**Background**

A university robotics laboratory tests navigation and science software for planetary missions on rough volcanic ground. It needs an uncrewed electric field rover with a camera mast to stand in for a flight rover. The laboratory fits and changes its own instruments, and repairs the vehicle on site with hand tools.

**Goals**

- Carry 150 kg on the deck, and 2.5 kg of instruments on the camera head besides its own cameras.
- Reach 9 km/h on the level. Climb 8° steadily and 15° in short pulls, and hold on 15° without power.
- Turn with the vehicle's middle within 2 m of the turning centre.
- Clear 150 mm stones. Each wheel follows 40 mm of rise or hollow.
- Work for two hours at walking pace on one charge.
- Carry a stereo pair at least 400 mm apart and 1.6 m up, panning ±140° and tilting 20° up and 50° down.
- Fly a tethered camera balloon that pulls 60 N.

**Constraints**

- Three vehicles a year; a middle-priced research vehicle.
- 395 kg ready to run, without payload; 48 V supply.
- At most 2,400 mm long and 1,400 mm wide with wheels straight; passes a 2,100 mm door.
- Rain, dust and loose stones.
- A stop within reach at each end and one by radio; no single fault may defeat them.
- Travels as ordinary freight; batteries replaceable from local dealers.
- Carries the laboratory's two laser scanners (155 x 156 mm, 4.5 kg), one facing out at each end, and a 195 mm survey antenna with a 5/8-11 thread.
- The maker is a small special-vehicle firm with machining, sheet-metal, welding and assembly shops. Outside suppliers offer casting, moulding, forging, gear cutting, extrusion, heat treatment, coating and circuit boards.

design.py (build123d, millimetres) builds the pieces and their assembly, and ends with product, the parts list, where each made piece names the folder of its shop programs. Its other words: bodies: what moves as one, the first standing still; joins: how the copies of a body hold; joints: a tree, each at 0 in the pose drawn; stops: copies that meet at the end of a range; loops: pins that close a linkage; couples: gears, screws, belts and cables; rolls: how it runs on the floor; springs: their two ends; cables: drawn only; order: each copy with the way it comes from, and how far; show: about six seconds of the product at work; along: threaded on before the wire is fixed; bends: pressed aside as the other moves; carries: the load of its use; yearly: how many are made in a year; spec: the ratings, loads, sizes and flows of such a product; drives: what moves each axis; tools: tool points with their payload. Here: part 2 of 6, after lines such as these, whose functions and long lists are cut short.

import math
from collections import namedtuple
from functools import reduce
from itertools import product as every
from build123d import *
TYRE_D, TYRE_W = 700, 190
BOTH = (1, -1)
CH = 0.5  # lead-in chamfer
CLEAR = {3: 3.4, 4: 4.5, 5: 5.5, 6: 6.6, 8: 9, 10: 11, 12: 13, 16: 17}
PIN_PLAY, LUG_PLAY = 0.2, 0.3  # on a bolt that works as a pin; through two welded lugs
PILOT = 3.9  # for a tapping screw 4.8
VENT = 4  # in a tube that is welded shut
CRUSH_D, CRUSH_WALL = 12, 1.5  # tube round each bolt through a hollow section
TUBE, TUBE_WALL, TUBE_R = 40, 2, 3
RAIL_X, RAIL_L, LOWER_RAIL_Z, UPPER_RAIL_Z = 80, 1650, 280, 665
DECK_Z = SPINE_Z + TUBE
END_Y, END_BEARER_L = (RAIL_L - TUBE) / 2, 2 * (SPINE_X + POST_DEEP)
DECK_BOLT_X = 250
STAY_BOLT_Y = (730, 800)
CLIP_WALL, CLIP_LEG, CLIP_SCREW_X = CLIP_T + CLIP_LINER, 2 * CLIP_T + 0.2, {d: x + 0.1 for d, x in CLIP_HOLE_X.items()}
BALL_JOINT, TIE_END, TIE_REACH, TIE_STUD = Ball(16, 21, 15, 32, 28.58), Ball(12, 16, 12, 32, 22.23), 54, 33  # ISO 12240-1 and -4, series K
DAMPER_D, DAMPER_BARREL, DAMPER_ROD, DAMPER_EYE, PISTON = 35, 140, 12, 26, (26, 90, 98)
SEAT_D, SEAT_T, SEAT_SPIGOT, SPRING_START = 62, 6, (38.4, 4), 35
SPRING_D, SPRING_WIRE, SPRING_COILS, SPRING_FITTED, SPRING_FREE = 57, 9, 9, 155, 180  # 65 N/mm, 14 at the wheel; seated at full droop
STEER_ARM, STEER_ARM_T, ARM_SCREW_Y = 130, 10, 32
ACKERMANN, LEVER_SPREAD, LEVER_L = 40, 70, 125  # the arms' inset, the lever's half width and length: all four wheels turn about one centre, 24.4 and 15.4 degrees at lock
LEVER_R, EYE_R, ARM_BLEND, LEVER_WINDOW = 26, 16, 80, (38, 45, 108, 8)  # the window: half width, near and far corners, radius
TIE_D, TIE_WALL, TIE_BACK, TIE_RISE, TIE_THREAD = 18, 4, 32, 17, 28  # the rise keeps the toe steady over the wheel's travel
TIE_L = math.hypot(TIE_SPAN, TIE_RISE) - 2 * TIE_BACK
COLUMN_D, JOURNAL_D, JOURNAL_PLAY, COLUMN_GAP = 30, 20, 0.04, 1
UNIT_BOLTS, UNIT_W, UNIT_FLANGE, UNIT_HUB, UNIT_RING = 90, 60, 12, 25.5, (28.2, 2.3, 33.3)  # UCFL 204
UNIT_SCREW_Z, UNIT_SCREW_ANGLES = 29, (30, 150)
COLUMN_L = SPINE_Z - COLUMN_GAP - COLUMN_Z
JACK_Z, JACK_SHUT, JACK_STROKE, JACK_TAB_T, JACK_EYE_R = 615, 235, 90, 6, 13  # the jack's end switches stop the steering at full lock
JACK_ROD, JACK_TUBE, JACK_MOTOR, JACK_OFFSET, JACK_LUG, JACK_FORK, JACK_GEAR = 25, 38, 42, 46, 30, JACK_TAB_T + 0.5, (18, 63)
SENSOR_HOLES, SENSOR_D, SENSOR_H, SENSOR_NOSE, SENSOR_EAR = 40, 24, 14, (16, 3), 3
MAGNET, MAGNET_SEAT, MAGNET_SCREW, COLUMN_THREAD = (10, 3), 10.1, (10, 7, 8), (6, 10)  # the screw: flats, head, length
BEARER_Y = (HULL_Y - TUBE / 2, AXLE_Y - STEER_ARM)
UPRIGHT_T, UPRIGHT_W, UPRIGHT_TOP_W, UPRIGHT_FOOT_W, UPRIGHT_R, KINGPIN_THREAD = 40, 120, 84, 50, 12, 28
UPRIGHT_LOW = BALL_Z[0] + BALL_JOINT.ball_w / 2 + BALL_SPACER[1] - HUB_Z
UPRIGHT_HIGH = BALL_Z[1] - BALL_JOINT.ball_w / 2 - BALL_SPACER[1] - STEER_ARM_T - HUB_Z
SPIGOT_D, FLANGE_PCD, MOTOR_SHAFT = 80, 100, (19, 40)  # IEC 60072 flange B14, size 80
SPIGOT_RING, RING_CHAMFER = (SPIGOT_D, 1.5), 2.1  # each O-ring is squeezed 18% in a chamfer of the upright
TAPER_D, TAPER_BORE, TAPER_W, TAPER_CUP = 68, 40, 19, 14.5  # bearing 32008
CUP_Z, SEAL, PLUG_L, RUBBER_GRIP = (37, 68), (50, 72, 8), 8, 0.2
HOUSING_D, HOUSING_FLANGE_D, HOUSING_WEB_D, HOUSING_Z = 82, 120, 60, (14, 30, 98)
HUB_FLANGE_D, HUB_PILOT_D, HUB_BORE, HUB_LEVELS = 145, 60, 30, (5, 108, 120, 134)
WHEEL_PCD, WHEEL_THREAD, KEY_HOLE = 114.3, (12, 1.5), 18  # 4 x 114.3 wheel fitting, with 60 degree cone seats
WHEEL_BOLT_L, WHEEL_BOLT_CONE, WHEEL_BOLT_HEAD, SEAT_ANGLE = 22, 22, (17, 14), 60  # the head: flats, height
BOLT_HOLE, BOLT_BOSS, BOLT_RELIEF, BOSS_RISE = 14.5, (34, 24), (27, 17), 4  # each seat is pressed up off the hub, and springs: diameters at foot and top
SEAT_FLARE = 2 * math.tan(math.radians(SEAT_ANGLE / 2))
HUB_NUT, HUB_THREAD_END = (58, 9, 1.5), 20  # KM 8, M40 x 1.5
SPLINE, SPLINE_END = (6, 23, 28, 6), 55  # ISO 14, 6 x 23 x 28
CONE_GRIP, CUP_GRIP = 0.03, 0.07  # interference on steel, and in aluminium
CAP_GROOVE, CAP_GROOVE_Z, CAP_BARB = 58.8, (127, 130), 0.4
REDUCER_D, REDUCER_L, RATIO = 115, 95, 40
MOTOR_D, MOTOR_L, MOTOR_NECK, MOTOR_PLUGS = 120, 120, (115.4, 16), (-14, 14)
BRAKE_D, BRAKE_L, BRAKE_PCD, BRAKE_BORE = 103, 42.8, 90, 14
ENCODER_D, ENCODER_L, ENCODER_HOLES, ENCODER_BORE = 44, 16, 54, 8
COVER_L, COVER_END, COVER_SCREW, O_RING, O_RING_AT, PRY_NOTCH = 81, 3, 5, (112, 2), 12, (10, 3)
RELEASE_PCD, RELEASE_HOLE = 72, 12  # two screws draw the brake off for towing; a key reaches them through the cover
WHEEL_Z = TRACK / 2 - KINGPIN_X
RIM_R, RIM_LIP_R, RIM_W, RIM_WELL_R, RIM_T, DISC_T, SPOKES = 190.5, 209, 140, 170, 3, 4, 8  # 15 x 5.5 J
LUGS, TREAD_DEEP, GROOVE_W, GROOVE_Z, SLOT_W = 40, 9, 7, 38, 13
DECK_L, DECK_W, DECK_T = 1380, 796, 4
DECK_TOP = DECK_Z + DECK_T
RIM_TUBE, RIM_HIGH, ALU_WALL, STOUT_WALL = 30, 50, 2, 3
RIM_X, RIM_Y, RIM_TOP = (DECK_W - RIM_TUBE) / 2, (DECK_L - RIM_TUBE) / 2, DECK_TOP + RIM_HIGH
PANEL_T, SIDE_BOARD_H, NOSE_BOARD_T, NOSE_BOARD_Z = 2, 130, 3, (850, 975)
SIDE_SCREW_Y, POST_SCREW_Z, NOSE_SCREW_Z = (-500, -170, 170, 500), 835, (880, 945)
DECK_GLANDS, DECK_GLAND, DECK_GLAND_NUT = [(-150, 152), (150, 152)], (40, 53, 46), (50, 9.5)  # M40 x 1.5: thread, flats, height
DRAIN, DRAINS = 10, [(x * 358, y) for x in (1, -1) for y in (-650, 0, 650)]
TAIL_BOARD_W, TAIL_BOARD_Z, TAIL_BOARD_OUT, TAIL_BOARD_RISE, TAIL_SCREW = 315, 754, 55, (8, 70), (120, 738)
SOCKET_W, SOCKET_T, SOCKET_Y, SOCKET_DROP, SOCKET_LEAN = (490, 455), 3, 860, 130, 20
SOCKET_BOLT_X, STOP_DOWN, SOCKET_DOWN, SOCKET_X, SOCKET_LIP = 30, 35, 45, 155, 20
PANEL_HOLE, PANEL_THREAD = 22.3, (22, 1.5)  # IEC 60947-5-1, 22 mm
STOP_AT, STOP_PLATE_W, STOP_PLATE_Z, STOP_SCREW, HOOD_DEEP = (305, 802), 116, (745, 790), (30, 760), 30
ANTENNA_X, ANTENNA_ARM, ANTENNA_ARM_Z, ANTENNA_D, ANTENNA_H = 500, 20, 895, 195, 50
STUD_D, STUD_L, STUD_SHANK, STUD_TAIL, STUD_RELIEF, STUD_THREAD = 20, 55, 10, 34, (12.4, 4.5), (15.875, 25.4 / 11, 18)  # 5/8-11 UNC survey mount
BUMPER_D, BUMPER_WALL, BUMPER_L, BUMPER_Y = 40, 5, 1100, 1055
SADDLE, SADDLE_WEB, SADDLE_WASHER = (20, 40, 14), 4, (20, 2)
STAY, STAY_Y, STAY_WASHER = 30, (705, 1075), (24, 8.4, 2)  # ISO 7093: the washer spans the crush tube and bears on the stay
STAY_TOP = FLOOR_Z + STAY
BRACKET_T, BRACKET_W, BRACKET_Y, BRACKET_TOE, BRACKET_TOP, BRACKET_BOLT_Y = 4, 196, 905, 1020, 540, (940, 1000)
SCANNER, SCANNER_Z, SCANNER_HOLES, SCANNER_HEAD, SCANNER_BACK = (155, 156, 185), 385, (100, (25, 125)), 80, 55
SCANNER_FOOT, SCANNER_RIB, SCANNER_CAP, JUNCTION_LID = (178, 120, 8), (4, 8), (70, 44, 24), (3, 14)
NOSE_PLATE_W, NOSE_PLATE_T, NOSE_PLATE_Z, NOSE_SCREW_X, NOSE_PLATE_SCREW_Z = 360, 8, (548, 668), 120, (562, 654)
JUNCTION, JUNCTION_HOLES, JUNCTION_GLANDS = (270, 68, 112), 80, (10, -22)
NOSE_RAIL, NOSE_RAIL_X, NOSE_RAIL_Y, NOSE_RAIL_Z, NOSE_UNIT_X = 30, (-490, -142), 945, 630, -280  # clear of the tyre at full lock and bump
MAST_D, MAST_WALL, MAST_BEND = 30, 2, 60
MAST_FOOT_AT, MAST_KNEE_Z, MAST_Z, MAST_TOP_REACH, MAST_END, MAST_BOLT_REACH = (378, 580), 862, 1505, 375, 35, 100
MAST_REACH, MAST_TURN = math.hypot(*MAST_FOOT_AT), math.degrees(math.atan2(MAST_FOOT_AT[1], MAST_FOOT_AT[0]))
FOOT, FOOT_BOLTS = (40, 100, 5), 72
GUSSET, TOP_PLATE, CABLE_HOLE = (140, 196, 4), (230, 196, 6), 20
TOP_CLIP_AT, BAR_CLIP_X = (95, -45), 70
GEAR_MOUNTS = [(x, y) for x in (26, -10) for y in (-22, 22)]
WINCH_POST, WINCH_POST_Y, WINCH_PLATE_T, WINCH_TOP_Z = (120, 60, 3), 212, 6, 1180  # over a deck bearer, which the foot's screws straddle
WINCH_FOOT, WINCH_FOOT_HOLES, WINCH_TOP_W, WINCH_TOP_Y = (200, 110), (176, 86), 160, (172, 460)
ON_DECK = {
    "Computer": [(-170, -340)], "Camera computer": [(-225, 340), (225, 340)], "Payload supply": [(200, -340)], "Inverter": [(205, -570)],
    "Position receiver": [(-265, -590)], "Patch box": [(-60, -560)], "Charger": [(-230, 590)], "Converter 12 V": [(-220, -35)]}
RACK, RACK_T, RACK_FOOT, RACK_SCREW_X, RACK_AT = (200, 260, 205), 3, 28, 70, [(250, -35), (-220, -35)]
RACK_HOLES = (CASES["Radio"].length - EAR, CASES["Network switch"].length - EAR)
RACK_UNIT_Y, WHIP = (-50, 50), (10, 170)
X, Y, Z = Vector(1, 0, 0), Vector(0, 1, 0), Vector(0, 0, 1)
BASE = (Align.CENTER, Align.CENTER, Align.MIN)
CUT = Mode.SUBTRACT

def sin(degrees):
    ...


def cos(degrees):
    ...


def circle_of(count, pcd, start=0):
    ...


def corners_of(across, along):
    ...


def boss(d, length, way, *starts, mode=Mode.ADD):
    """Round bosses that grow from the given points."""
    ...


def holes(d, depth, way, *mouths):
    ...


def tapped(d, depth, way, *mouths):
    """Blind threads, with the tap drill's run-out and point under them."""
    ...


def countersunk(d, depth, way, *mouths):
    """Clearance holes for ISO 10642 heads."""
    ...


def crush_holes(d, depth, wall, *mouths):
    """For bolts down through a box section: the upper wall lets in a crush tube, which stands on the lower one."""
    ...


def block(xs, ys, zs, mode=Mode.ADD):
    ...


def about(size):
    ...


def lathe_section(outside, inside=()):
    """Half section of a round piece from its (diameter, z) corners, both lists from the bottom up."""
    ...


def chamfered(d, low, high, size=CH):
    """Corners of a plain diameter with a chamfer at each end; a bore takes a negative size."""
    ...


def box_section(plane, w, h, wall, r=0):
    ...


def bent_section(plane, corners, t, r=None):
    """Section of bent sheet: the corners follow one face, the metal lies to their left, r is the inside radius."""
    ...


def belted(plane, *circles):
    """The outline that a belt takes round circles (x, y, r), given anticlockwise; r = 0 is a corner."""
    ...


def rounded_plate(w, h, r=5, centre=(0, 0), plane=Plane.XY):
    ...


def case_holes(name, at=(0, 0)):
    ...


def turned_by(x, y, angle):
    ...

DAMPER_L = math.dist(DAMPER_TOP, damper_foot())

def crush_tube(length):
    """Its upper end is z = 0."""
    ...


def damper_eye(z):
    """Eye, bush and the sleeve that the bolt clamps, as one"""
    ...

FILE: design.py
def make_damper_rod():
    shoulder = SPRING_START + SPRING_FITTED + SEAT_T
    with BuildPart() as rod:
        revolve(lathe_section([(PISTON[0], PISTON[1]), (PISTON[0], PISTON[2]), (DAMPER_ROD, PISTON[2]), (DAMPER_ROD, shoulder), (26, shoulder), (26, shoulder + 6),
                               (16, shoulder + 12), (16, DAMPER_L - 8)]), Axis.Z)
        damper_eye(DAMPER_L)
    return rod.part


def spring_plate(bore):
    """The spring stands on z = 0, round the spigot."""
    with BuildPart() as plate:
        boss(SEAT_D, SEAT_T, -Z, (0, 0))
        boss(*SEAT_SPIGOT, Z, (0, 0))
        holes(bore, SEAT_T + SEAT_SPIGOT[1], Z, (0, 0, -SEAT_T))
    return plate.part


def make_spring_seat():
    """Closed round the rod, so that it can't leave it."""
    return spring_plate(DAMPER_ROD + 0.2)


def make_spring_collar():
    """Sets the ride height for the load."""
    with BuildPart() as collar:
        add(spring_plate(DAMPER_D))
        with PolarLocations(SEAT_D / 2, 6):
            Box(4, 6, 2 * SEAT_T, mode=CUT)  # for the hook spanner
    return collar.part


def make_spring():
    with BuildPart() as spring:  # the coils' envelope
        boss(SPRING_D, SPRING_FITTED, Z, (0, 0))
        holes(SPRING_D - 2 * SPRING_WIRE, SPRING_FITTED, Z, (0, 0))
    return spring.part


# ---------------------------------------------------------------- steering
def make_steering_arm():
    """Lies on the upright, either way up; it is cranked to clear the upper wishbone's head at lock and bump."""
    knee = (0, -ARM_SCREW_Y, UPRIGHT_T / 2)
    with BuildPart() as arm:
        with BuildSketch() as outline:
            add([belted(Plane.XY, knee, end) for end in ((0, ARM_SCREW_Y, EYE_R), (-ACKERMANN, -STEER_ARM, EYE_R))])
            fillet(outline.vertices().sort_by_distance((-UPRIGHT_T / 2, -ARM_SCREW_Y, 0))[0], ARM_BLEND)
        extrude(amount=STEER_ARM_T / 2, both=True)
        holes(BALL_JOINT.d + PIN_PLAY, STEER_ARM_T, Z, (0, 0, -STEER_ARM_T / 2))
        holes(10 + LUG_PLAY, STEER_ARM_T, Z, *[(0, side * ARM_SCREW_Y, -STEER_ARM_T / 2) for side in BOTH])
        holes(TIE_END.d + PIN_PLAY, STEER_ARM_T, Z, (-ACKERMANN, -STEER_ARM, -STEER_ARM_T / 2))
    return arm.part


def make_steering_lever():
    half, near, far, r = LEVER_WINDOW
    with BuildPart() as lever:
        extrude(belted(Plane.XY, (0, 0, LEVER_R), (-LEVER_SPREAD, -LEVER_L, EYE_R), (LEVER_SPREAD, -LEVER_L, EYE_R)), STEER_ARM_T)
        extrude(belted(Plane.XY, (0, -near, r), (-half, -far, r), (half, -far, r)), STEER_ARM_T, mode=CUT)
        holes(COLUMN_D + PIN_PLAY, STEER_ARM_T, Z, (0, 0))
        holes(TIE_END.d + PIN_PLAY, STEER_ARM_T, Z, *[(side * LEVER_SPREAD, -LEVER_L) for side in BOTH])
    return lever.part


def make_jack_arm():
    with BuildPart() as arm:
        extrude(belted(Plane.XY, (0, 0, LEVER_R), (0, -STEER_ARM, JACK_EYE_R)), JACK_TAB_T)
        holes(COLUMN_D + PIN_PLAY, JACK_TAB_T, Z, (0, 0))
        holes(10 + PIN_PLAY, JACK_TAB_T, Z, (0, -STEER_ARM))
    return arm.part


JOURNAL_L, JOURNAL_FIT = UNIT_RING[2], JOURNAL_D - JOURNAL_PLAY  # the shoulders stand off the rings, whose set screws fix the height
COLUMN_OUTSIDE = [*chamfered(JOURNAL_FIT, 0, COLUMN_L)[:2], (JOURNAL_FIT, JOURNAL_L), *chamfered(COLUMN_D, JOURNAL_L, COLUMN_L - JOURNAL_L),
                  (JOURNAL_FIT, COLUMN_L - JOURNAL_L), *chamfered(JOURNAL_FIT, 0, COLUMN_L)[2:]]
RING_SCREWS = [(Vector(cos(angle), sin(angle)), Z * UNIT_SCREW_Z) for angle in UNIT_SCREW_ANGLES]  # way out, and place on the axis


def make_steering_column():
    with BuildPart() as column:
        revolve(lathe_section(COLUMN_OUTSIDE), Axis.Z)
        tapped(*COLUMN_THREAD, -Z, (0, 0, COLUMN_L))
    return column.part


def make_tie_rod():
    with BuildPart() as rod:  # both threads right-handed
        with BuildSketch(Plane.YZ):
            Circle(TIE_D / 2)
            Circle(TIE_D / 2 - TIE_WALL, mode=CUT)
        extrude(amount=TIE_L)
        for way, mouth in ((X, 0), (-X, TIE_L)):
            holes(TIE_END.d, TIE_THREAD, way, (mouth, 0, 0))
    return rod.part


def make_column_bearing():
    with BuildPart() as housing:
        extrude(belted(Plane.XY, (UNIT_BOLTS / 2, 0, 11.5), (0, 0, UNIT_W / 2), (-UNIT_BOLTS / 2, 0, 11.5), (0, -0.01, UNIT_W / 2)), UNIT_FLANGE)
        boss(UNIT_W - 2, UNIT_HUB, Z, (0, 0))
        holes(UNIT_RING[0] + 0.06, UNIT_HUB, Z, (0, 0))
        holes(UNIT_RING[0] + 6.06, 8.1, Z, (0, 0, 10.95))
        holes(12, UNIT_FLANGE, Z, *circle_of(2, UNIT_BOLTS))
    return housing.part


def make_column_bearing_ring():
    with BuildPart() as ring:
        boss(UNIT_RING[0], UNIT_RING[2] - UNIT_RING[1], Z, (0, 0, UNIT_RING[1]))
        boss(UNIT_RING[0] + 6, 8, Z, (0, 0, 11))
        holes(JOURNAL_D, UNIT_RING[2], Z, (0, 0))
        for way, start in RING_SCREWS:
            holes(6, UNIT_RING[0], way, start)
    return ring.part


def make_jack():
    """The rear pin is the origin, the rod points along x."""
    nose = JACK_SHUT - 25
    with BuildPart() as jack:
        with BuildSketch(Plane.YZ.offset(JACK_GEAR[0])):
            with Locations((JACK_OFFSET / 2, 0)):
                SlotCenterToCenter(JACK_OFFSET, JACK_MOTOR + 10)
        extrude(amount=JACK_GEAR[1] - JACK_GEAR[0])
        boss(JACK_TUBE, nose - JACK_GEAR[1], X, (JACK_GEAR[1], 0, 0))
        boss(JACK_TUBE + 3, 14, -X, (nose, 0, 0))
        boss(JACK_MOTOR, 92, X, (JACK_GEAR[1], JACK_OFFSET, 0))
        boss(12, 10, -X, (JACK_GEAR[0], JACK_OFFSET, 0))
        boss(JACK_LUG, JACK_LUG, Z, (0, 0, -JACK_LUG / 2))
        block((0, JACK_GEAR[0]), about(JACK_LUG), about(JACK_LUG))
        block((-JACK_LUG, JACK_GEAR[0] - 1), about(2 * JACK_LUG), about(JACK_FORK), CUT)
        holes(10 + PIN_PLAY, JACK_LUG, Z, (0, 0, -JACK_LUG / 2))
        holes(JACK_ROD + 0.1, nose, X, (JACK_GEAR[1], 0, 0))
        holes(JACK_ROD + 6.1, JACK_STROKE + 10, X, (JACK_GEAR[1], 0, 0))
    return jack.part


def make_jack_rod():
    """The front pin is the origin."""
    tail = JACK_GEAR[1] - JACK_SHUT
    with BuildPart() as rod:
        boss(JACK_ROD, -tail, X, (tail, 0, 0))
        boss(JACK_ROD + 6, 10, X, (tail, 0, 0))
        block((-22, JACK_EYE_R), about(JACK_ROD), about(JACK_LUG))
        block((-20, JACK_LUG), about(JACK_LUG), about(JACK_FORK), CUT)
        holes(10 + PIN_PLAY, JACK_LUG, Z, (0, 0, -JACK_LUG / 2))
    return rod.part


def make_magnet_screw():
    """Lifts the sensor's magnet out of the steel column, to 1 mm under the sensor."""
    flats, head, length = MAGNET_SCREW
    with BuildPart() as screw:
        revolve(lathe_section(shank(COLUMN_THREAD[0], length)), Axis.Z)
        hexagon(flats, 0, head)
    return screw.part


def make_angle_sensor():
    with BuildPart() as sensor:
        with BuildSketch():
            SlotCenterToCenter(SENSOR_HOLES, 10)
        extrude(amount=SENSOR_EAR)
        boss(SENSOR_D, SENSOR_H, Z, (0, 0))
        boss(*SENSOR_NOSE, -Z, (0, 0))
        holes(CLEAR[3], SENSOR_EAR, Z, *circle_of(2, SENSOR_HOLES))
    return sensor.part


# ---------------------------------------------------------------- hub and wheel drive
def upright_outline():
    side, r = UPRIGHT_W / 2 - UPRIGHT_R, UPRIGHT_R
    right = [(UPRIGHT_FOOT_W / 2, UPRIGHT_LOW + r, r), (side, -SPIGOT_D / 2, r), (side, SPIGOT_D / 2, r), (UPRIGHT_TOP_W / 2 - 4, UPRIGHT_HIGH - 4, 4)]
    return belted(Plane.XY, *right, *[(-x, y, r) for x, y, r in right[::-1]])


def make_upright():
    with BuildPart() as upright:
        extrude(upright_outline(), UPRIGHT_T / 2, both=True)
        Cylinder(SPIGOT_D / 2, UPRIGHT_T, mode=CUT)
        chamfer(upright.edges().filter_by(GeomType.CIRCLE).filter_by(lambda edge: abs(edge.radius - SPIGOT_D / 2) < 0.01), RING_CHAMFER)
        holes(CLEAR[10], UPRIGHT_T, Z, *[(x, y, -UPRIGHT_T / 2) for x, y in circle_of(4, FLANGE_PCD, 45)])
        tapped(BALL_JOINT.d, KINGPIN_THREAD, Y, (0, UPRIGHT_LOW, 0))
        tapped(BALL_JOINT.d, KINGPIN_THREAD, -Y, (0, UPRIGHT_HIGH, 0))
        tapped(10, 18, -Y, *[(side * ARM_SCREW_Y, UPRIGHT_HIGH, 0) for side in BOTH])
    return upright.part


SEAL_Z, CUP_D = HOUSING_Z[2] - SEAL[2] - 1, TAPER_D - CUP_GRIP
HOUSING_OUTSIDE = [*chamfered(SPIGOT_D - 0.04, HOUSING_Z[0], 0)[:2], (SPIGOT_D - 0.04, UPRIGHT_T / 2), *chamfered(HOUSING_FLANGE_D, UPRIGHT_T / 2, HOUSING_Z[1]),
                   (HOUSING_D, HOUSING_Z[1]), *chamfered(HOUSING_D, 0, HOUSING_Z[2])[2:]]
HOUSING_INSIDE = [*chamfered(CUP_D, HOUSING_Z[0], 0, -CH)[:2], (CUP_D, CUP_Z[0]), (HOUSING_WEB_D, CUP_Z[0]), (HOUSING_WEB_D, CUP_Z[1]), (CUP_D, CUP_Z[1]),
                  (CUP_D, SEAL_Z - CH), (CUP_D + 2 * CH, SEAL_Z), (SEAL[1], SEAL_Z), *chamfered(SEAL[1], 0, HOUSING_Z[2], -CH)[2:]]


def make_bearing_housing():
    with BuildPart() as housing:
        revolve(lathe_section(HOUSING_OUTSIDE, HOUSING_INSIDE), Axis.Z)
        holes(CLEAR[10], HOUSING_Z[1] - UPRIGHT_T / 2, -Z, *[(x, y, HOUSING_Z[1]) for x, y in circle_of(4, FLANGE_PCD, 45)])
    return housing.part


def spline_outline(play=0):
    """Corners of the straight-sided spline; the shaft's play comes off its flanks and tips."""
    count, minor, major, width = SPLINE
    half = width / 2 - play
    root, tip = math.sqrt((minor / 2 - play) ** 2 - half ** 2), math.sqrt((major / 2 - play) ** 2 - half ** 2)
    return [turned_by(x, y, 360 * k / count) for k in range(count) for x, y in ((root, -half), (tip, -half), (tip, half), (root, half))]


HUB_SHOULDER, HUB_SEAT_D = CUP_Z[1] + TAPER_W, TAPER_BORE + CONE_GRIP
HUB_OUTSIDE = [*chamfered(TAPER_BORE, HUB_LEVELS[0], 0, 1)[:2], (TAPER_BORE, HUB_THREAD_END), (HUB_SEAT_D, HUB_THREAD_END + CH), (HUB_SEAT_D, HUB_SHOULDER), (SEAL[0] - 2, HUB_SHOULDER),
               (SEAL[0], HUB_SHOULDER + 2.5), (SEAL[0], HUB_LEVELS[1] - 4), (SEAL[0] + 8, HUB_LEVELS[1]), *chamfered(HUB_FLANGE_D, *HUB_LEVELS[1:3], 1),
               (HUB_PILOT_D, HUB_LEVELS[2]), *chamfered(HUB_PILOT_D, 0, HUB_LEVELS[3], 1)[2:]]
HUB_INSIDE = [*chamfered(SPLINE[1], HUB_LEVELS[0], 0, -1)[:2], (SPLINE[1], SPLINE_END), (HUB_BORE, SPLINE_END + 2), *chamfered(HUB_BORE, 0, HUB_LEVELS[3], -CH)[2:]]


def make_hub():
    """The four large holes let a key reach the drive's bolts."""
    with BuildPart() as hub:
        revolve(lathe_section(HUB_OUTSIDE, HUB_INSIDE), Axis.Z)
        with BuildSketch(Plane.XY.offset(HUB_LEVELS[0])):
            Polygon(*spline_outline(), align=None)
        extrude(amount=SPLINE_END + 2 - HUB_LEVELS[0], mode=CUT)
        revolve(lathe_section([(HUB_PILOT_D, z) for z in CAP_GROOVE_Z], [(CAP_GROOVE, z) for z in CAP_GROOVE_Z]), Axis.Z, mode=CUT)
        flange = HUB_LEVELS[2] - HUB_LEVELS[1]
        holes(WHEEL_THREAD[0], flange, -Z, *[(x, y, HUB_LEVELS[2]) for x, y in circle_of(4, WHEEL_PCD)])
        holes(KEY_HOLE, flange, -Z, *[(x, y, HUB_LEVELS[2]) for x, y in circle_of(4, FLANGE_PCD, 45)])
    return hub.part


def make_bearing_cup():
    with BuildPart() as cup:
        revolve(lathe_section([(TAPER_D - 2, 0), (TAPER_D, 1), (TAPER_D, TAPER_CUP)], [(56.5, 0), (63.6, TAPER_CUP)]), Axis.Z)
    return cup.part


def make_bearing_cone():
    """Inner ring with its rollers and cage."""
    with BuildPart() as cone:
        revolve(lathe_section([(47, 0), (47, 2), (57.4, 2 + 2), (62.5, TAPER_CUP), (60, TAPER_W - 2), (52, TAPER_W - 2), (52, TAPER_W)],
                              [(TAPER_BORE, 0), (TAPER_BORE, TAPER_W - 1), (TAPER_BORE + 2, TAPER_W)]), Axis.Z)
    return cone.part


def make_lip_seal(shaft, bore, width):
    outer, wall = bore + RUBBER_GRIP, 0.275 * width
    back = (bore - shaft) / 22
    with BuildPart() as seal:
        revolve(lathe_section([(outer - 1.5 * back, 0), (outer, 0.8), (outer, width - 0.8), (outer - 1.5 * back, width), (outer - 6 * back, width), (outer - 6 * back, wall), (shaft + 5 * back, wall), (shaft + 5 * back, width - 0.4)],
                              [(shaft, 0), (shaft, 0.8), (shaft + 3 * back, wall), (shaft, width - wall), (shaft + 3.6 * back, width - 0.4)]), Axis.Z)
    return seal.part


def make_hub_plug():
    """Shuts the hub's bore, which would let water past the lip seal."""
    with BuildPart() as plug:  # the steel cup and its rubber skin as one
        revolve(lathe_section([(0, 0), *chamfered(HUB_BORE + RUBBER_GRIP, 0, PLUG_L)], [(0, 1.5), (HUB_BORE - 3, 1.5), (HUB_BORE - 3, PLUG_L)]), Axis.Z)
    return plug.part


def make_hub_nut():
    with BuildPart() as nut:
        revolve(lathe_section([(HUB_NUT[0], 0), (HUB_NUT[0], HUB_NUT[1] - 2.5), (50, HUB_NUT[1])], [(TAPER_BORE, 0), (TAPER_BORE, HUB_NUT[1])]), Axis.Z)
        with PolarLocations(HUB_NUT[0] / 2, 4):
            Box(5, 6, HUB_NUT[1], align=BASE, mode=CUT)
    return nut.part


def keyed_shaft(d, key_w, key_h, zs, mode=Mode.ADD):
    boss(d, zs[1] - zs[0], Z, (0, 0, zs[0]), mode=mode)
    block((0, d / 2 + key_h), about(key_w), zs, mode)


def make_reducer():
    """Its output face is z = 0."""
    with BuildPart() as case:
        revolve(lathe_section([(MOTOR_D, -REDUCER_L), (MOTOR_D, 14 - REDUCER_L), (REDUCER_D, 16 - REDUCER_L), (REDUCER_D, -1), (REDUCER_D - 2, 0), (SPIGOT_D - 0.03, 0), (SPIGOT_D - 0.03, 3.5), (SPIGOT_D - 1, 4)],
                              [(SPIGOT_D, -REDUCER_L), (SPIGOT_D, 4 - REDUCER_L), (34.1, 4 - REDUCER_L), (34.1, -50), (70.1, -50), (70.1, -8), (30.1, -8), (30.1, 4)]), Axis.Z)
        holes(10, 18, -Z, *circle_of(4, FLANGE_PCD, 45))
        holes(6, 13, Z, *[(x, y, -REDUCER_L) for x, y in circle_of(4, FLANGE_PCD, 45)])
    return case.part


def make_reducer_output():
    start = HUB_LEVELS[0] + UPRIGHT_T / 2 - 3
    with BuildPart() as shaft:
        revolve(lathe_section([(70, -49.9), (70, -8.1), (30, -8.1), (30, start)]), Axis.Z)
        with BuildSketch(Plane.XY.offset(start)):
            Polygon(*spline_outline(0.03), align=None)
        extrude(amount=SPLINE_END - HUB_LEVELS[0])
        holes(14.1, 12, Z, (0, 0, -50))
    return shaft.part


def make_reducer_input():
    with BuildPart() as sun:
        revolve(lathe_section([(34, 5 - REDUCER_L), (34, -50.1), (14, -50.1), (14, -39)]), Axis.Z)
        keyed_shaft(MOTOR_SHAFT[0] + 0.02, 6.02, 2.8, (-REDUCER_L, MOTOR_SHAFT[1] - REDUCER_L), CUT)
    return sun.part


def make_motor():
    """Its front face is z = 0; four long screws pass through it into the reducer."""
    neck, groove = MOTOR_NECK[1] - MOTOR_L, MOTOR_NECK[1] - MOTOR_L - O_RING_AT
    with BuildPart() as stator:
        revolve(lathe_section([(MOTOR_NECK[0] - 2, -MOTOR_L), (MOTOR_NECK[0] - 0.1, 1 - MOTOR_L), (MOTOR_NECK[0] - 0.1, groove - 1.4), (O_RING[0], groove - 1.4), (O_RING[0], groove + 1.4),
                               (MOTOR_NECK[0] - 0.1, groove + 1.4), (MOTOR_NECK[0] - 0.1, neck), (MOTOR_D, neck), (MOTOR_D, 0), (SPIGOT_D - 0.03, 0), (SPIGOT_D - 0.03, 2.5), (SPIGOT_D - 1, 3)],
                              [(20.1, -MOTOR_L), (20.1, 20 - MOTOR_L), (65, 20 - MOTOR_L), (65, -18), (20.1, -18), (20.1, 3)]), Axis.Z)
        block(about(54), (MOTOR_D / 2 - 6, MOTOR_D / 2 + 26), (-36, -4))
        boss(20, 14, -Z, *[(x, MOTOR_D / 2 + 14, -36) for x in MOTOR_PLUGS])
        holes(CLEAR[6], MOTOR_L, -Z, *circle_of(4, FLANGE_PCD, 45))
        holes(10.6, 10, Z, *[(x, y, -MOTOR_L) for x, y in circle_of(4, FLANGE_PCD, 45)])
        holes(5, 10, Z, *[(x, y, -MOTOR_L) for x, y in circle_of(3, BRAKE_PCD, 90)])
        for side in BOTH:
            holes(4, 8, X * -side, (side * MOTOR_NECK[0] / 2, 0, neck - COVER_SCREW))
    return stator.part


def make_motor_rotor():
    with BuildPart() as rotor:
        revolve(lathe_section([(ENCODER_BORE, 2 - MOTOR_L - BRAKE_L - ENCODER_L), (ENCODER_BORE, -MOTOR_L - 22), (BRAKE_BORE, -MOTOR_L - 22), (BRAKE_BORE, -MOTOR_L), (20, -MOTOR_L),
                               (20, 20.1 - MOTOR_L), (64, 20.1 - MOTOR_L), (64, -18.1), (20, -18.1), (20, 3), (MOTOR_SHAFT[0], 3), (MOTOR_SHAFT[0], MOTOR_SHAFT[1])]), Axis.Z)
        keyed_shaft(MOTOR_SHAFT[0], 6, 2.5, (6, MOTOR_SHAFT[1] - 2))
        keyed_shaft(BRAKE_BORE, 5, 2, (-MOTOR_L - 19, -MOTOR_L - 1))
    return rotor.part


RELEASE_SCREWS = circle_of(2, RELEASE_PCD, 45)


def make_brake():
    """Coil body and armature plate; z = 0 lies on the motor's end shield."""
    with BuildPart() as body:
        boss(BRAKE_D, BRAKE_L - 7.2, -Z, (0, 0, -7.2))
        boss(9, 7.2, -Z, *circle_of(3, BRAKE_PCD, 90))
        holes(31, BRAKE_L, -Z, (0, 0))
        holes(5.3, BRAKE_L, -Z, *circle_of(3, BRAKE_PCD, 90))
        holes(3, 7, Z, *[(x, y, -BRAKE_L) for x, y in circle_of(2, ENCODER_HOLES)])
        boss(8.5, 12, -Z, *[(x, y, -BRAKE_L) for x, y in RELEASE_SCREWS])
        with BuildSketch(Plane.XY.offset(-BRAKE_L - 12)):
            with Locations(*RELEASE_SCREWS):
                RegularPolygon(2, 6, major_radius=False)
        extrude(amount=3, mode=CUT)
    return body.part


def make_brake_disc():
    with BuildPart() as disc:
        boss(BRAKE_PCD - 11, 7, -Z, (0, 0, -0.1))
        boss(30, 20, -Z, (0, 0, -0.1))
        keyed_shaft(BRAKE_BORE + 0.02, 5.02, 2.3, (-BRAKE_L, 0), CUT)
    return disc.part


def make_encoder():
    with BuildPart() as body:
        with BuildSketch():
            SlotCenterToCenter(ENCODER_HOLES, 10)
        extrude(amount=-3)
        boss(ENCODER_D, ENCODER_L, -Z, (0, 0))
        holes(ENCODER_BORE + 6.1, ENCODER_L - 1.5, -Z, (0, 0))
        holes(ENCODER_D - 10, 2.2, -Z, (0, 0, -6.9))
        holes(CLEAR[3], 3, -Z, *circle_of(2, ENCODER_HOLES))
    return body.part


def make_encoder_disc():
    with BuildPart() as disc:
        boss(ENCODER_BORE + 6, ENCODER_L - 3, -Z, (0, 0, -1))
        boss(ENCODER_D - 11, 2, -Z, (0, 0, -7))
        holes(ENCODER_BORE, ENCODER_L, -Z, (0, 0))
    return disc.part


COVER_OUTSIDE = [(MOTOR_D - 4, -COVER_L), (MOTOR_D, 2 - COVER_L), (MOTOR_D, 0)]
COVER_INSIDE = [(0, COVER_END - COVER_L), (MOTOR_NECK[0], COVER_END - COVER_L), (MOTOR_NECK[0], -2), (MOTOR_NECK[0] + 1.4, 0)]


def make_brake_cover():
    """Goes on over a greased O-ring, and is prised off at its two notches."""
    with BuildPart() as cover:
        revolve(lathe_section([(0, -COVER_L), *COVER_OUTSIDE], COVER_INSIDE), Axis.Z)
        holes(CLEAR[4], MOTOR_D, X, (-MOTOR_D / 2, 0, -COVER_SCREW))
        holes(RELEASE_HOLE, COVER_END, Z, *[(x, y, -COVER_L) for x, y in RELEASE_SCREWS])
        block(about(PRY_NOTCH[0]), about(2 * MOTOR_D), (-PRY_NOTCH[1], 0), CUT)
    return cover.part


def make_rim():
    """Pressed steel wheel with eight spokes; z = 0 is its middle plane. The bolts' seats are free of paint."""
    half, face = RIM_W / 2, HUB_LEVELS[2] - WHEEL_Z
    bed = [(RIM_LIP_R, -half - 10), (RIM_LIP_R, -half - 4), (RIM_LIP_R - 5, -half), (RIM_R, -half), (RIM_R, 22 - half), (RIM_R - 8, 32 - half), (RIM_R - 8, -5), (RIM_WELL_R, 5),
           (RIM_WELL_R, 35), (RIM_R, half - 22), (RIM_R, half), (RIM_LIP_R - 5, half), (RIM_LIP_R, half + 4), (RIM_LIP_R, half + 10)]
    with BuildPart() as rim:
        with BuildSketch(Plane.XZ):
            dish = [(HUB_PILOT_D / 2 + 0.05, face), (HUB_FLANGE_D / 2 + 5, face), (95, face + 10), (RIM_WELL_R - 1, face + 4)]
            Polygon(*dish, *[(r, z + DISC_T) for r, z in dish[::-1]], align=None)
        revolve(axis=Axis.Z)
        with BuildSketch() as windows:
            with PolarLocations(0, SPOKES, 180 / SPOKES):
                Polygon((92, 0), (154, -34), (154, 34), align=None)
            fillet(windows.vertices(), 7)
        extrude(amount=half, mode=CUT)
        with Locations((0, 0, face)), PolarLocations(WHEEL_PCD / 2, 4):
            with Locations((0, 0, DISC_T)):
                Cone(BOLT_BOSS[0] / 2, BOLT_BOSS[1] / 2, BOSS_RISE, align=BASE)
            Cone(BOLT_RELIEF[0] / 2, BOLT_RELIEF[1] / 2, BOSS_RISE, align=BASE, mode=CUT)
            with Locations((0, 0, BOSS_RISE)):
                Cone(BOLT_HOLE / 2, (BOLT_HOLE + SEAT_FLARE * DISC_T) / 2, DISC_T, align=BASE, mode=CUT)
        revolve(bent_section(Plane.XZ, bed, RIM_T, 1.5), Axis.Z)
        boss(9, 32, Vector(0, -0.5, 1), (0, RIM_WELL_R + 6.5, 42))  # valve
    return rim.part


WHEEL_BOLT_Z = HUB_LEVELS[2] + BOSS_RISE - (BOLT_HOLE - WHEEL_THREAD[0]) / SEAT_FLARE


def make_wheel_bolt():
    """Its cone rises from z = 0."""
    flats, head = WHEEL_BOLT_HEAD
    cone = (WHEEL_BOLT_CONE - WHEEL_THREAD[0]) / SEAT_FLARE
    with BuildPart() as bolt:
        revolve(lathe_section([*shank(WHEEL_THREAD[0], WHEEL_BOLT_L), (WHEEL_BOLT_CONE, cone), (WHEEL_BOLT_CONE, cone + 2)]), Axis.Z)
        hexagon(flats, cone, cone + head)
    return bolt.part


def make_tyre():
    """Four rows of blocks, the outer ones running over the shoulders."""
    r, half, bead = TYRE_D / 2, TYRE_W / 2, RIM_W / 2
    with BuildPart() as tyre:
        with BuildSketch(Plane.XZ):
            with BuildLine():
                wall = [Polyline((RIM_R, bead - 13), (RIM_R, bead - 2), (RIM_R + 2, bead), (RIM_LIP_R - 4, bead), (RIM_LIP_R + 1, bead + 4)),
                        ThreePointArc((RIM_LIP_R + 1, bead + 4), (r - 75, half), (r - 28, half - 7)),
                        ThreePointArc((r - 28, half - 7), (r - 14, half - 16), (r - 6, half - 30)),
                        TangentArc((r, GROOVE_W), (r - 6, half - 30), tangent=(0, 1)), Line((r, GROOVE_W), (r, 0)),
                        Polyline((r - 16, 0), (r - 19, half - 44), (r - 38, half - 16)),
                        ThreePointArc((r - 38, half - 16), (r - 78, half - 8), (RIM_R, bead - 13))]
                mirror(wall, Plane.XZ)
            make_face()
            with Locations(*[(r, z) for z in (-GROOVE_Z, 0, GROOVE_Z)]):
                Rectangle(2 * TREAD_DEEP, GROOVE_W, mode=CUT)
        revolve(axis=Axis.Z)
        with BuildPart(mode=Mode.PRIVATE) as notch:
            with BuildSketch(Plane.XZ):
                Polygon((r - TREAD_DEEP + 0.5, GROOVE_Z), (r + 2, GROOVE_Z), (r + 2, half), (r - 46, half), (r - 20, half - 22), align=None)
            extrude(amount=SLOT_W / 2, both=True)
        for side in BOTH:
            with PolarLocations(0, LUGS, side * 90 / LUGS), Locations(Rot(90 - 90 * side, 0, 0)):
                add(notch.part, mode=CUT)
            with PolarLocations(r + 0.5, LUGS, -side * 90 / LUGS), Locations(Location((0, 0, side * GROOVE_Z / 2), (35, 0, 0))):
                Box(2 * TREAD_DEEP, SLOT_W - 4, GROOVE_Z + 2, mode=CUT)
    return tyre.part


def make_hub_cap():
    """The bead on its inner skirt snaps into the hub's groove."""
    low, high = (z - HUB_LEVELS[2] - DISC_T for z in CAP_GROOVE_Z)
    bore, bead = HUB_PILOT_D + 0.1, HUB_PILOT_D - 2 * CAP_BARB
    with BuildPart() as cap:
        revolve(lathe_section([(HUB_PILOT_D + 12, 0), (HUB_PILOT_D + 10, 34), (HUB_PILOT_D, 40), (0, 40)],
                              [(bore, 0), (bore, low), (bead, low + 1.5), (bead, high - 0.8), (bore, high), (bore, 34), (0, 37)]), Axis.Z)
        revolve(lathe_section([(bore + 8, 0), (bore + 6, 32)], [(bore + 3, 0), (bore + 3, 32)]), Axis.Z, mode=CUT)
    return cap.part


# ---------------------------------------------------------------- deck
MAST_BOLTS = [(x * RIM_X, y * MAST_FOOT_AT[1] + end * FOOT_BOLTS / 2) for x in BOTH for y in BOTH for end in BOTH]
DECK_BOLTS = [(x * DECK_BOLT_X, end * y) for x in BOTH for end in BOTH for y in BEARER_Y]
RACK_SCREWS = corners_of(2 * RACK_SCREW_X, RACK[1] + 2 * RACK_FOOT - 18)
WINCH_SCREWS = [(x, WINCH_POST_Y + y) for x, y in corners_of(*WINCH_FOOT_HOLES)]


def make_deck_plate():
    with BuildPart() as plate:
        extrude(rounded_plate(DECK_W, DECK_L, 2), DECK_T)
        holes(CLEAR[8], DECK_T, Z, *DECK_BOLTS)
        holes(CLEAR[6], DECK_T, Z, *MAST_BOLTS)
        holes(DECK_GLAND[0] + 0.5, DECK_T, Z, *DECK_GLANDS)
        holes(DRAIN, DECK_T, Z, *DRAINS)
        holes(4, DECK_T, Z, *[hole for name, spots in ON_DECK.items() for at in spots for hole in case_holes(name, at)])
        holes(4, DECK_T, Z, *WINCH_SCREWS, *[(at[0] + x, at[1] + y) for at in RACK_AT for x, y in RACK_SCREWS])
    return plate.part


def make_side_rim():
    with BuildPart() as rim:
        extrude(box_section(Plane.XZ, RIM_TUBE, RIM_HIGH, ALU_WALL), DECK_L / 2, both=True)
        crush_holes(6, RIM_HIGH, ALU_WALL, *[(0, y, RIM_HIGH / 2) for x, y in MAST_BOLTS if x > 0])
        holes(PILOT, ALU_WALL, -X, *[(RIM_TUBE / 2, y, 0) for y in SIDE_SCREW_Y])
    return rim.part


def make_rim_crush_tube():
    return crush_tube(RIM_HIGH - ALU_WALL)


def end_rim(pilots):
    with BuildPart() as rim:
        extrude(box_section(Plane.YZ, RIM_TUBE, RIM_HIGH, ALU_WALL), DECK_W / 2 - RIM_TUBE, both=True)
        holes(PILOT, ALU_WALL, -Y, *[(x, RIM_TUBE / 2, z - DECK_TOP - RIM_HIGH / 2) for x, z in pilots])
    return rim.part


def make_nose_rim():
    return end_rim([(STOP_AT[0] + side * STOP_SCREW[0], STOP_SCREW[1]) for side in BOTH])


def make_tail_rim():
    return end_rim([(side * TAIL_SCREW[0], TAIL_SCREW[1]) for side in BOTH])


def corner_post(top, front_screws=()):
    with BuildPart() as post:
        extrude(box_section(Plane.XY, RIM_TUBE, RIM_TUBE, ALU_WALL), top - RIM_TOP)
        holes(PILOT, RIM_TUBE, -X, (RIM_TUBE / 2, 0, POST_SCREW_Z - RIM_TOP))
        for z in front_screws:
            holes(PILOT, ALU_WALL, -Y, (0, RIM_TUBE / 2, z - RIM_TOP))
    return post.part


def make_nose_post():
    return corner_post(NOSE_BOARD_Z[1], NOSE_SCREW_Z)


def make_tail_post():
    return corner_post(DECK_Z + SIDE_BOARD_H)


def make_antenna_post():
    return corner_post(ANTENNA_ARM_Z + ANTENNA_ARM)


def make_antenna_arm():
    with BuildPart() as arm:
        extrude(box_section(Plane.YZ, ANTENNA_ARM, ANTENNA_ARM, ALU_WALL), ANTENNA_X - DECK_W / 2 + 16)
        holes(CLEAR[10], ANTENNA_ARM, -Z, (ANTENNA_X - DECK_W / 2, 0, ANTENNA_ARM / 2))
    return arm.part


STUD_TOP = STUD_L + STUD_THREAD[2]
STUD_OUTSIDE = [*chamfered(STUD_SHANK, -STUD_TAIL, 0, 1)[:2], (STUD_SHANK, 0), *chamfered(STUD_D, 0, STUD_L), (STUD_RELIEF[0], STUD_L), (STUD_RELIEF[0], STUD_L + STUD_RELIEF[1]),
                (STUD_THREAD[0], STUD_L + STUD_RELIEF[1]), *chamfered(STUD_THREAD[0], 0, STUD_TOP, 1.5)[2:]]


def make_antenna_stud():
    with BuildPart() as stud:
        revolve(lathe_section(STUD_OUTSIDE), Axis.Z)
    return stud.part


def make_antenna():
    r = ANTENNA_D / 2
    with BuildPart() as antenna:
        with BuildSketch(Plane.XZ):
            with BuildLine():
                Polyline((0, ANTENNA_H), (0, 0), (20, 0), (26, 8), (r - 22, 12), (r, 24), (r, 29))
                TangentArc((0, ANTENNA_H), (r, 29), tangent=(1, 0))
            make_face()
        revolve(axis=Axis.Z)
        holes(STUD_THREAD[0], STUD_THREAD[2] + 3, Z, (0, 0))
        boss(12, 16, -Z, (-45, 0, 12))  # TNC socket
    return antenna.part


SIDE_SCREWS = [*[(y, DECK_TOP + RIM_HIGH / 2) for y in SIDE_SCREW_Y], *[(end * RIM_Y, POST_SCREW_Z) for end in BOTH]]
NOSE_SCREWS = [(side * RIM_X, z) for side in BOTH for z in NOSE_SCREW_Z]

def make_side_board():
    with BuildPart() as board:
        extrude(rounded_plate(DECK_L, SIDE_BOARD_H, 3, (0, DECK_Z + SIDE_BOARD_H / 2)), PANEL_T)
        holes(CLEAR[5], PANEL_T, Z, *SIDE_SCREWS)
    return board.part


def make_nose_board():
    with BuildPart() as board:
        extrude(rounded_plate(DECK_W + 2 * PANEL_T, NOSE_BOARD_Z[1] - NOSE_BOARD_Z[0], 3, (0, sum(NOSE_BOARD_Z) / 2)), NOSE_BOARD_T)
        holes(CLEAR[5], NOSE_BOARD_T, Z, *NOSE_SCREWS)
    return board.part


def make_tail_board():
    """The small sloping board; y = 0 lies on the rim."""
    corners = [(TAIL_BOARD_RISE[0], TAIL_BOARD_Z + TAIL_BOARD_RISE[1]), (TAIL_BOARD_OUT, TAIL_BOARD_Z), (0, TAIL_BOARD_Z), (0, DECK_Z + 3)]
    with BuildPart() as board:
        extrude(bent_section(Plane.YZ, corners, PANEL_T), TAIL_BOARD_W / 2, both=True)
        holes(CLEAR[5], PANEL_T, Y, *[(side * TAIL_SCREW[0], 0, TAIL_SCREW[1]) for side in BOTH])
    return board.part


SOCKET_FACE = Plane((0, SOCKET_Y, DECK_Z), x_dir=-X, z_dir=(0, cos(SOCKET_LEAN), sin(SOCKET_LEAN))).offset(SOCKET_T)
SOCKET_SPOTS = [(0, -STOP_DOWN), *[(side * SOCKET_X, -SOCKET_DOWN) for side in BOTH]]


def make_socket_plate():
    """A lip stiffens its lower edge."""
    y, z = SOCKET_Y + SOCKET_DROP * sin(SOCKET_LEAN), DECK_Z - SOCKET_DROP * cos(SOCKET_LEAN)
    corners = [(END_Y - TUBE / 2, DECK_Z), (SOCKET_Y, DECK_Z), (y, z), (y, z - SOCKET_LIP)]
    with BuildPart() as plate:
        extrude(bent_section(Plane.YZ, corners, SOCKET_T), SOCKET_W[0] / 2, both=True)
        with BuildSketch(SOCKET_FACE):
            for side in BOTH:
                wide, narrow, foot = side * SOCKET_W[0] / 2, side * SOCKET_W[1] / 2, -SOCKET_DROP - 2 * SOCKET_LIP
                Polygon((wide, -15), (narrow, 15 - SOCKET_DROP), (narrow, foot), (wide, foot), align=None)
            with Locations(*SOCKET_SPOTS):
                Circle(PANEL_HOLE / 2)
        extrude(amount=-SOCKET_LIP, mode=CUT)
        holes(CLEAR[8], SOCKET_T, Z, *[(side * SOCKET_BOLT_X, END_Y, DECK_Z) for side in BOTH])
    return plate.part


def make_stop_plate():
    r = STOP_PLATE_W / 2
    with BuildPart() as plate:
        extrude(belted(Plane.XY, (0, STOP_PLATE_Z[1], r), (3 - r, STOP_PLATE_Z[0] + 3, 3), (r - 3, STOP_PLATE_Z[0] + 3, 3)), SOCKET_T)
        holes(PANEL_HOLE, SOCKET_T, Z, (0, STOP_AT[1]))
        holes(CLEAR[5], SOCKET_T, Z, *[(side * STOP_SCREW[0], STOP_SCREW[1]) for side in BOTH])
    return plate.part


def make_stop_hood():
    r = STOP_PLATE_W / 2 - 4
    with BuildPart() as hood:
        with BuildSketch():
            with Locations((0, STOP_PLATE_Z[1] - r)):
                SlotCenterToCenter(2 * r, 2 * r, rotation=90)
                SlotCenterToCenter(2 * r, 2 * (r - PANEL_T), rotation=90, mode=CUT)
            split(bisect_by=Plane((0, STOP_PLATE_Z[0] + 4, 0), z_dir=Y))
        extrude(amount=HOOD_DEEP)
    return hood.part


def make_rack():
    half, foot = RACK[1] / 2, RACK[1] / 2 + RACK_FOOT
    with BuildPart() as rack:
        extrude(bent_section(Plane.YZ, [(-foot, 0), (RACK_T - half, 0), (RACK_T - half, RACK[2] - RACK_T), (half - RACK_T, RACK[2] - RACK_T), (half - RACK_T, 0), (foot, 0)], RACK_T), RACK[0] / 2, both=True)
        holes(CLEAR[4], RACK_T, Z, *RACK_SCREWS)
        holes(3, RACK_T, -Z, *[(side * span / 2, y, RACK[2]) for span, y in zip(RACK_HOLES, RACK_UNIT_Y) for side in BOTH])
    return rack.part


# ---------------------------------------------------------------- bumpers and scanners
def make_bumper():
    with BuildPart() as tube:
        with BuildSketch(Plane.YZ):
            Circle(BUMPER_D / 2)
            Circle(BUMPER_D / 2 - BUMPER_WALL, mode=CUT)
        extrude(amount=BUMPER_L / 2, both=True)
        holes(CLEAR[8], BUMPER_D, -Z, *[(side * RAIL_X, 0, BUMPER_D / 2) for side in BOTH])
    return tube.part


def bumper_saddle_outline():
    with BuildSketch(Plane.YZ) as outline:
        Rectangle(*SADDLE[1:], align=(Align.CENTER, Align.MIN))
        with Locations((0, SADDLE_WEB + BUMPER_D / 2)):
            Circle(BUMPER_D / 2, mode=CUT)
    return outline.sketch


def make_bumper_saddle():
    """Stands on the stay at z = 0."""
    with BuildPart() as saddle:
        extrude(bumper_saddle_outline(), SADDLE[0] / 2, both=True)
        holes(CLEAR[8], SADDLE[2], Z, (0, 0))
    return saddle.part


def make_saddle_washer():
    """The tube's crown is z = 0."""
    with BuildPart() as washer:
        boss(SADDLE_WASHER[0], BUMPER_D / 2, -Z, (0, 0, SADDLE_WASHER[1]))
        block(about(BUMPER_D), about(BUMPER_D), (-BUMPER_D, -2.5), CUT)
        holes(BUMPER_D, BUMPER_D, X, (-BUMPER_D / 2, 0, -BUMPER_D / 2))
        holes(CLEAR[8], BUMPER_D, -Z, (0, 0, SADDLE_WASHER[1]))
    return washer.part


def make_bumper_stay():
    with BuildPart() as stay:
        extrude(box_section(Plane.XZ.offset(-STAY_Y[0]), STAY, STAY, STOUT_WALL), STAY_Y[1] - STAY_Y[0], Y)
        crush_holes(8, STAY, STOUT_WALL, *[(0, y, STAY / 2) for y in (*STAY_BOLT_Y, BUMPER_Y)])
        crush_holes(6, STAY, STOUT_WALL, *[(0, y, STAY / 2) for y in BRACKET_BOLT_Y])
    return stay.part


def make_stay_crush_tube():
    return crush_tube(STAY - STOUT_WALL)


SCANNER_SCREWS = [(side * SCANNER_HOLES[0] / 2, z) for side in BOTH for z in SCANNER_HOLES[1]]


def make_scanner_bracket():
    with BuildPart() as bracket:
        extrude(bent_section(Plane.YZ, [(BRACKET_Y, BRACKET_TOP), (BRACKET_Y, STAY_TOP), (BRACKET_TOE, STAY_TOP)], BRACKET_T, 5), BRACKET_W / 2, both=True)
        holes(CLEAR[6], BRACKET_T, Z, *[(side * RAIL_X, y, STAY_TOP) for side in BOTH for y in BRACKET_BOLT_Y])
        holes(CLEAR[8], BRACKET_T, Y, *[(x, BRACKET_Y, SCANNER_Z + z) for x, z in SCANNER_SCREWS])
    return bracket.part


def make_scanner():
    """Its back is y = 0, its foot z = 0."""
    w, deep, high = SCANNER
    with BuildPart() as case:
        with BuildSketch() as plan:
            Rectangle(w, deep, align=(Align.CENTER, Align.MIN))
            chamfer(plan.vertices().group_by(Axis.Y)[-1], 22)
            fillet(plan.vertices(), 6)
        extrude(amount=high)
        fillet(case.edges().group_by(Axis.Z)[-1], 4)
        block(about(w), (SCANNER_BACK, deep), (16, high - SCANNER_HEAD), CUT)
        extrude(rounded_plate(*SCANNER_FOOT[:2], 6, (0, SCANNER_FOOT[1] / 2)), SCANNER_FOOT[2])
        extrude(rounded_plate(*SCANNER_CAP[:2], 6, (0, deep / 2), Plane.XY.offset(high)), SCANNER_CAP[2])
        for side in BOTH:
            block((side * 8, side * 62), (8, 42), (high, high + 22))  # plug hoods
            block((side * (w / 2 - 1), side * w), (SCANNER_BACK - 1.5, SCANNER_BACK), (high - SCANNER_HEAD, high), CUT)  # the seam of the head's cover
            for y in (SCANNER_RIB[1], SCANNER_BACK - 2 * SCANNER_RIB[1]):
                block((side * w / 2, side * (w / 2 + SCANNER_RIB[0])), (y, y + SCANNER_RIB[1]), (0, high - 8))
        holes(8, 11, Y, *[(x, 0, z) for x, z in SCANNER_SCREWS])
    return case.part


def make_scanner_window():
    high = SCANNER[2] - SCANNER_HEAD - 16
    with BuildPart() as window:
        with Locations((0, SCANNER_BACK + 22, 16)):
            Cone(56, 70, high, align=BASE)
        split(bisect_by=Plane((0, SCANNER_BACK, 0), z_dir=Y))
    return window.part


NOSE_PLATE_SCREWS = [(side * NOSE_SCREW_X, z) for side in BOTH for z in NOSE_PLATE_SCREW_Z]
JUNCTION_Z = sum(NOSE_PLATE_Z) / 2


def make_nose_plate():
    with BuildPart() as plate:
        extrude(rounded_plate(NOSE_PLATE_W, NOSE_PLATE_Z[1] - NOSE_PLATE_Z[0], 5, (0, JUNCTION_Z)), NOSE_PLATE_T)
        holes(CLEAR[6], NOSE_PLATE_T, Z, *NOSE_PLATE_SCREWS)
        holes(CLEAR[5], NOSE_PLATE_T, Z, *[(side * JUNCTION_HOLES / 2, JUNCTION_Z) for side in BOTH])
    return plate.part


def make_rail_stub():
    length = NOSE_RAIL_Y - NOSE_RAIL / 2 - RAIL_L / 2 - NOSE_PLATE_T
    with BuildPart() as stub:
        extrude(box_section(Plane.XZ, NOSE_RAIL, NOSE_RAIL, ALU_WALL), length, Y)
        holes(VENT, ALU_WALL, Z, (0, length / 2, -NOSE_RAIL / 2))
    return stub.part


def make_nose_rail():
    with BuildPart() as rail:
        extrude(box_section(Plane.YZ.offset(NOSE_RAIL_X[0]), NOSE_RAIL, NOSE_RAIL, STOUT_WALL), NOSE_RAIL_X[1] - NOSE_RAIL_X[0])
        holes(3, STOUT_WALL, -Z, *[(x, y, NOSE_RAIL / 2) for x, y in case_holes("Stop receiver", (NOSE_UNIT_X, 0))])
    return rail.part


def make_junction_box():
    """Its back is y = 0; the corners are recessed for the plate's screw heads."""
    w, deep, high = JUNCTION
    with BuildPart() as box:
        extrude(rounded_plate(w, high, 8, plane=Plane.XZ), deep, Y)
        extrude(box_section(Plane.XZ.offset(14 - deep), w + 2, high + 2, 2, 9), 1.5, mode=CUT)  # the lid's seam
        eave, hood = JUNCTION_LID
        extrude(rounded_plate(w + 2 * eave, deep + eave, 3, (0, (deep + eave) / 2), Plane.XY.offset(high / 2)), -hood)  # the rain hood
        boss(22, 16, Y, *[(x, deep, -22) for x in (-95, 95)])
        boss(24, 30, X, *[(w / 2, deep / 2 - 6, z) for z in JUNCTION_GLANDS])
        holes(13, 5, Y, *[(x, 0, z - JUNCTION_Z) for x, z in NOSE_PLATE_SCREWS])
        holes(6, 3, -Y, *[(x, deep, z) for x, z in corners_of(w - 20, high - 2 * hood - 12)])
        holes(5, 10, Y, *[(side * JUNCTION_HOLES / 2, 0, 0) for side in BOTH])
    return box.part


# ---------------------------------------------------------------- mast
MAST_LEG_Z = RIM_TOP + FOOT[2]
MAST_PATH = [(MAST_REACH, MAST_LEG_Z), (MAST_REACH, MAST_KNEE_Z), (MAST_TOP_REACH, MAST_Z), (MAST_END, MAST_Z)]
TOP_BOLTS = corners_of(2 * MAST_BOLT_REACH * cos(MAST_TURN), 2 * MAST_BOLT_REACH * sin(MAST_TURN))


def make_mast_leg():
    """Lies in the xz plane, with the mast's middle at x = 0."""
    with BuildPart() as leg:
        with BuildLine(Plane.XZ):
            FilletPolyline(*MAST_PATH, radius=MAST_BEND)
        with BuildSketch(Plane((MAST_REACH, 0, MAST_LEG_Z))):
            Circle(MAST_D / 2)
            Circle(MAST_D / 2 - MAST_WALL, mode=CUT)
        sweep()
        holes(CRUSH_D + PIN_PLAY, MAST_D, -Z, (MAST_BOLT_REACH, 0, MAST_Z + MAST_D / 2))
    return leg.part


def make_mast_crush_tube():
    return crush_tube(MAST_D)


def make_mast_foot():
    with BuildPart() as foot:
        extrude(rounded_plate(*FOOT[:2]), FOOT[2])
        holes(CLEAR[6], FOOT[2], Z, *[(RIM_X - MAST_FOOT_AT[0], end * FOOT_BOLTS / 2) for end in BOTH])
    return foot.part


def make_mast_gusset():
    with BuildPart() as gusset:
        extrude(rounded_plate(*GUSSET[:2], 15), GUSSET[2])
        holes(CLEAR[6], GUSSET[2], Z, *TOP_BOLTS)
        holes(4, GUSSET[2], Z, *case_holes("Head controller"))
    return gusset.part


def make_top_plate():
    with BuildPart() as plate:
        extrude(rounded_plate(*TOP_PLATE[:2], 10), TOP_PLATE[2])
        holes(CLEAR[6], TOP_PLATE[2], Z, *TOP_BOLTS)
        holes(CABLE_HOLE, TOP_PLATE[2], Z, (0, 0))
        countersunk(4, TOP_PLATE[2], Z, *GEAR_MOUNTS)
        holes(5, TOP_PLATE[2], Z, (TOP_CLIP_AT[0] - CLIP_SCREW_X[16], TOP_CLIP_AT[1]))
    return plate.part
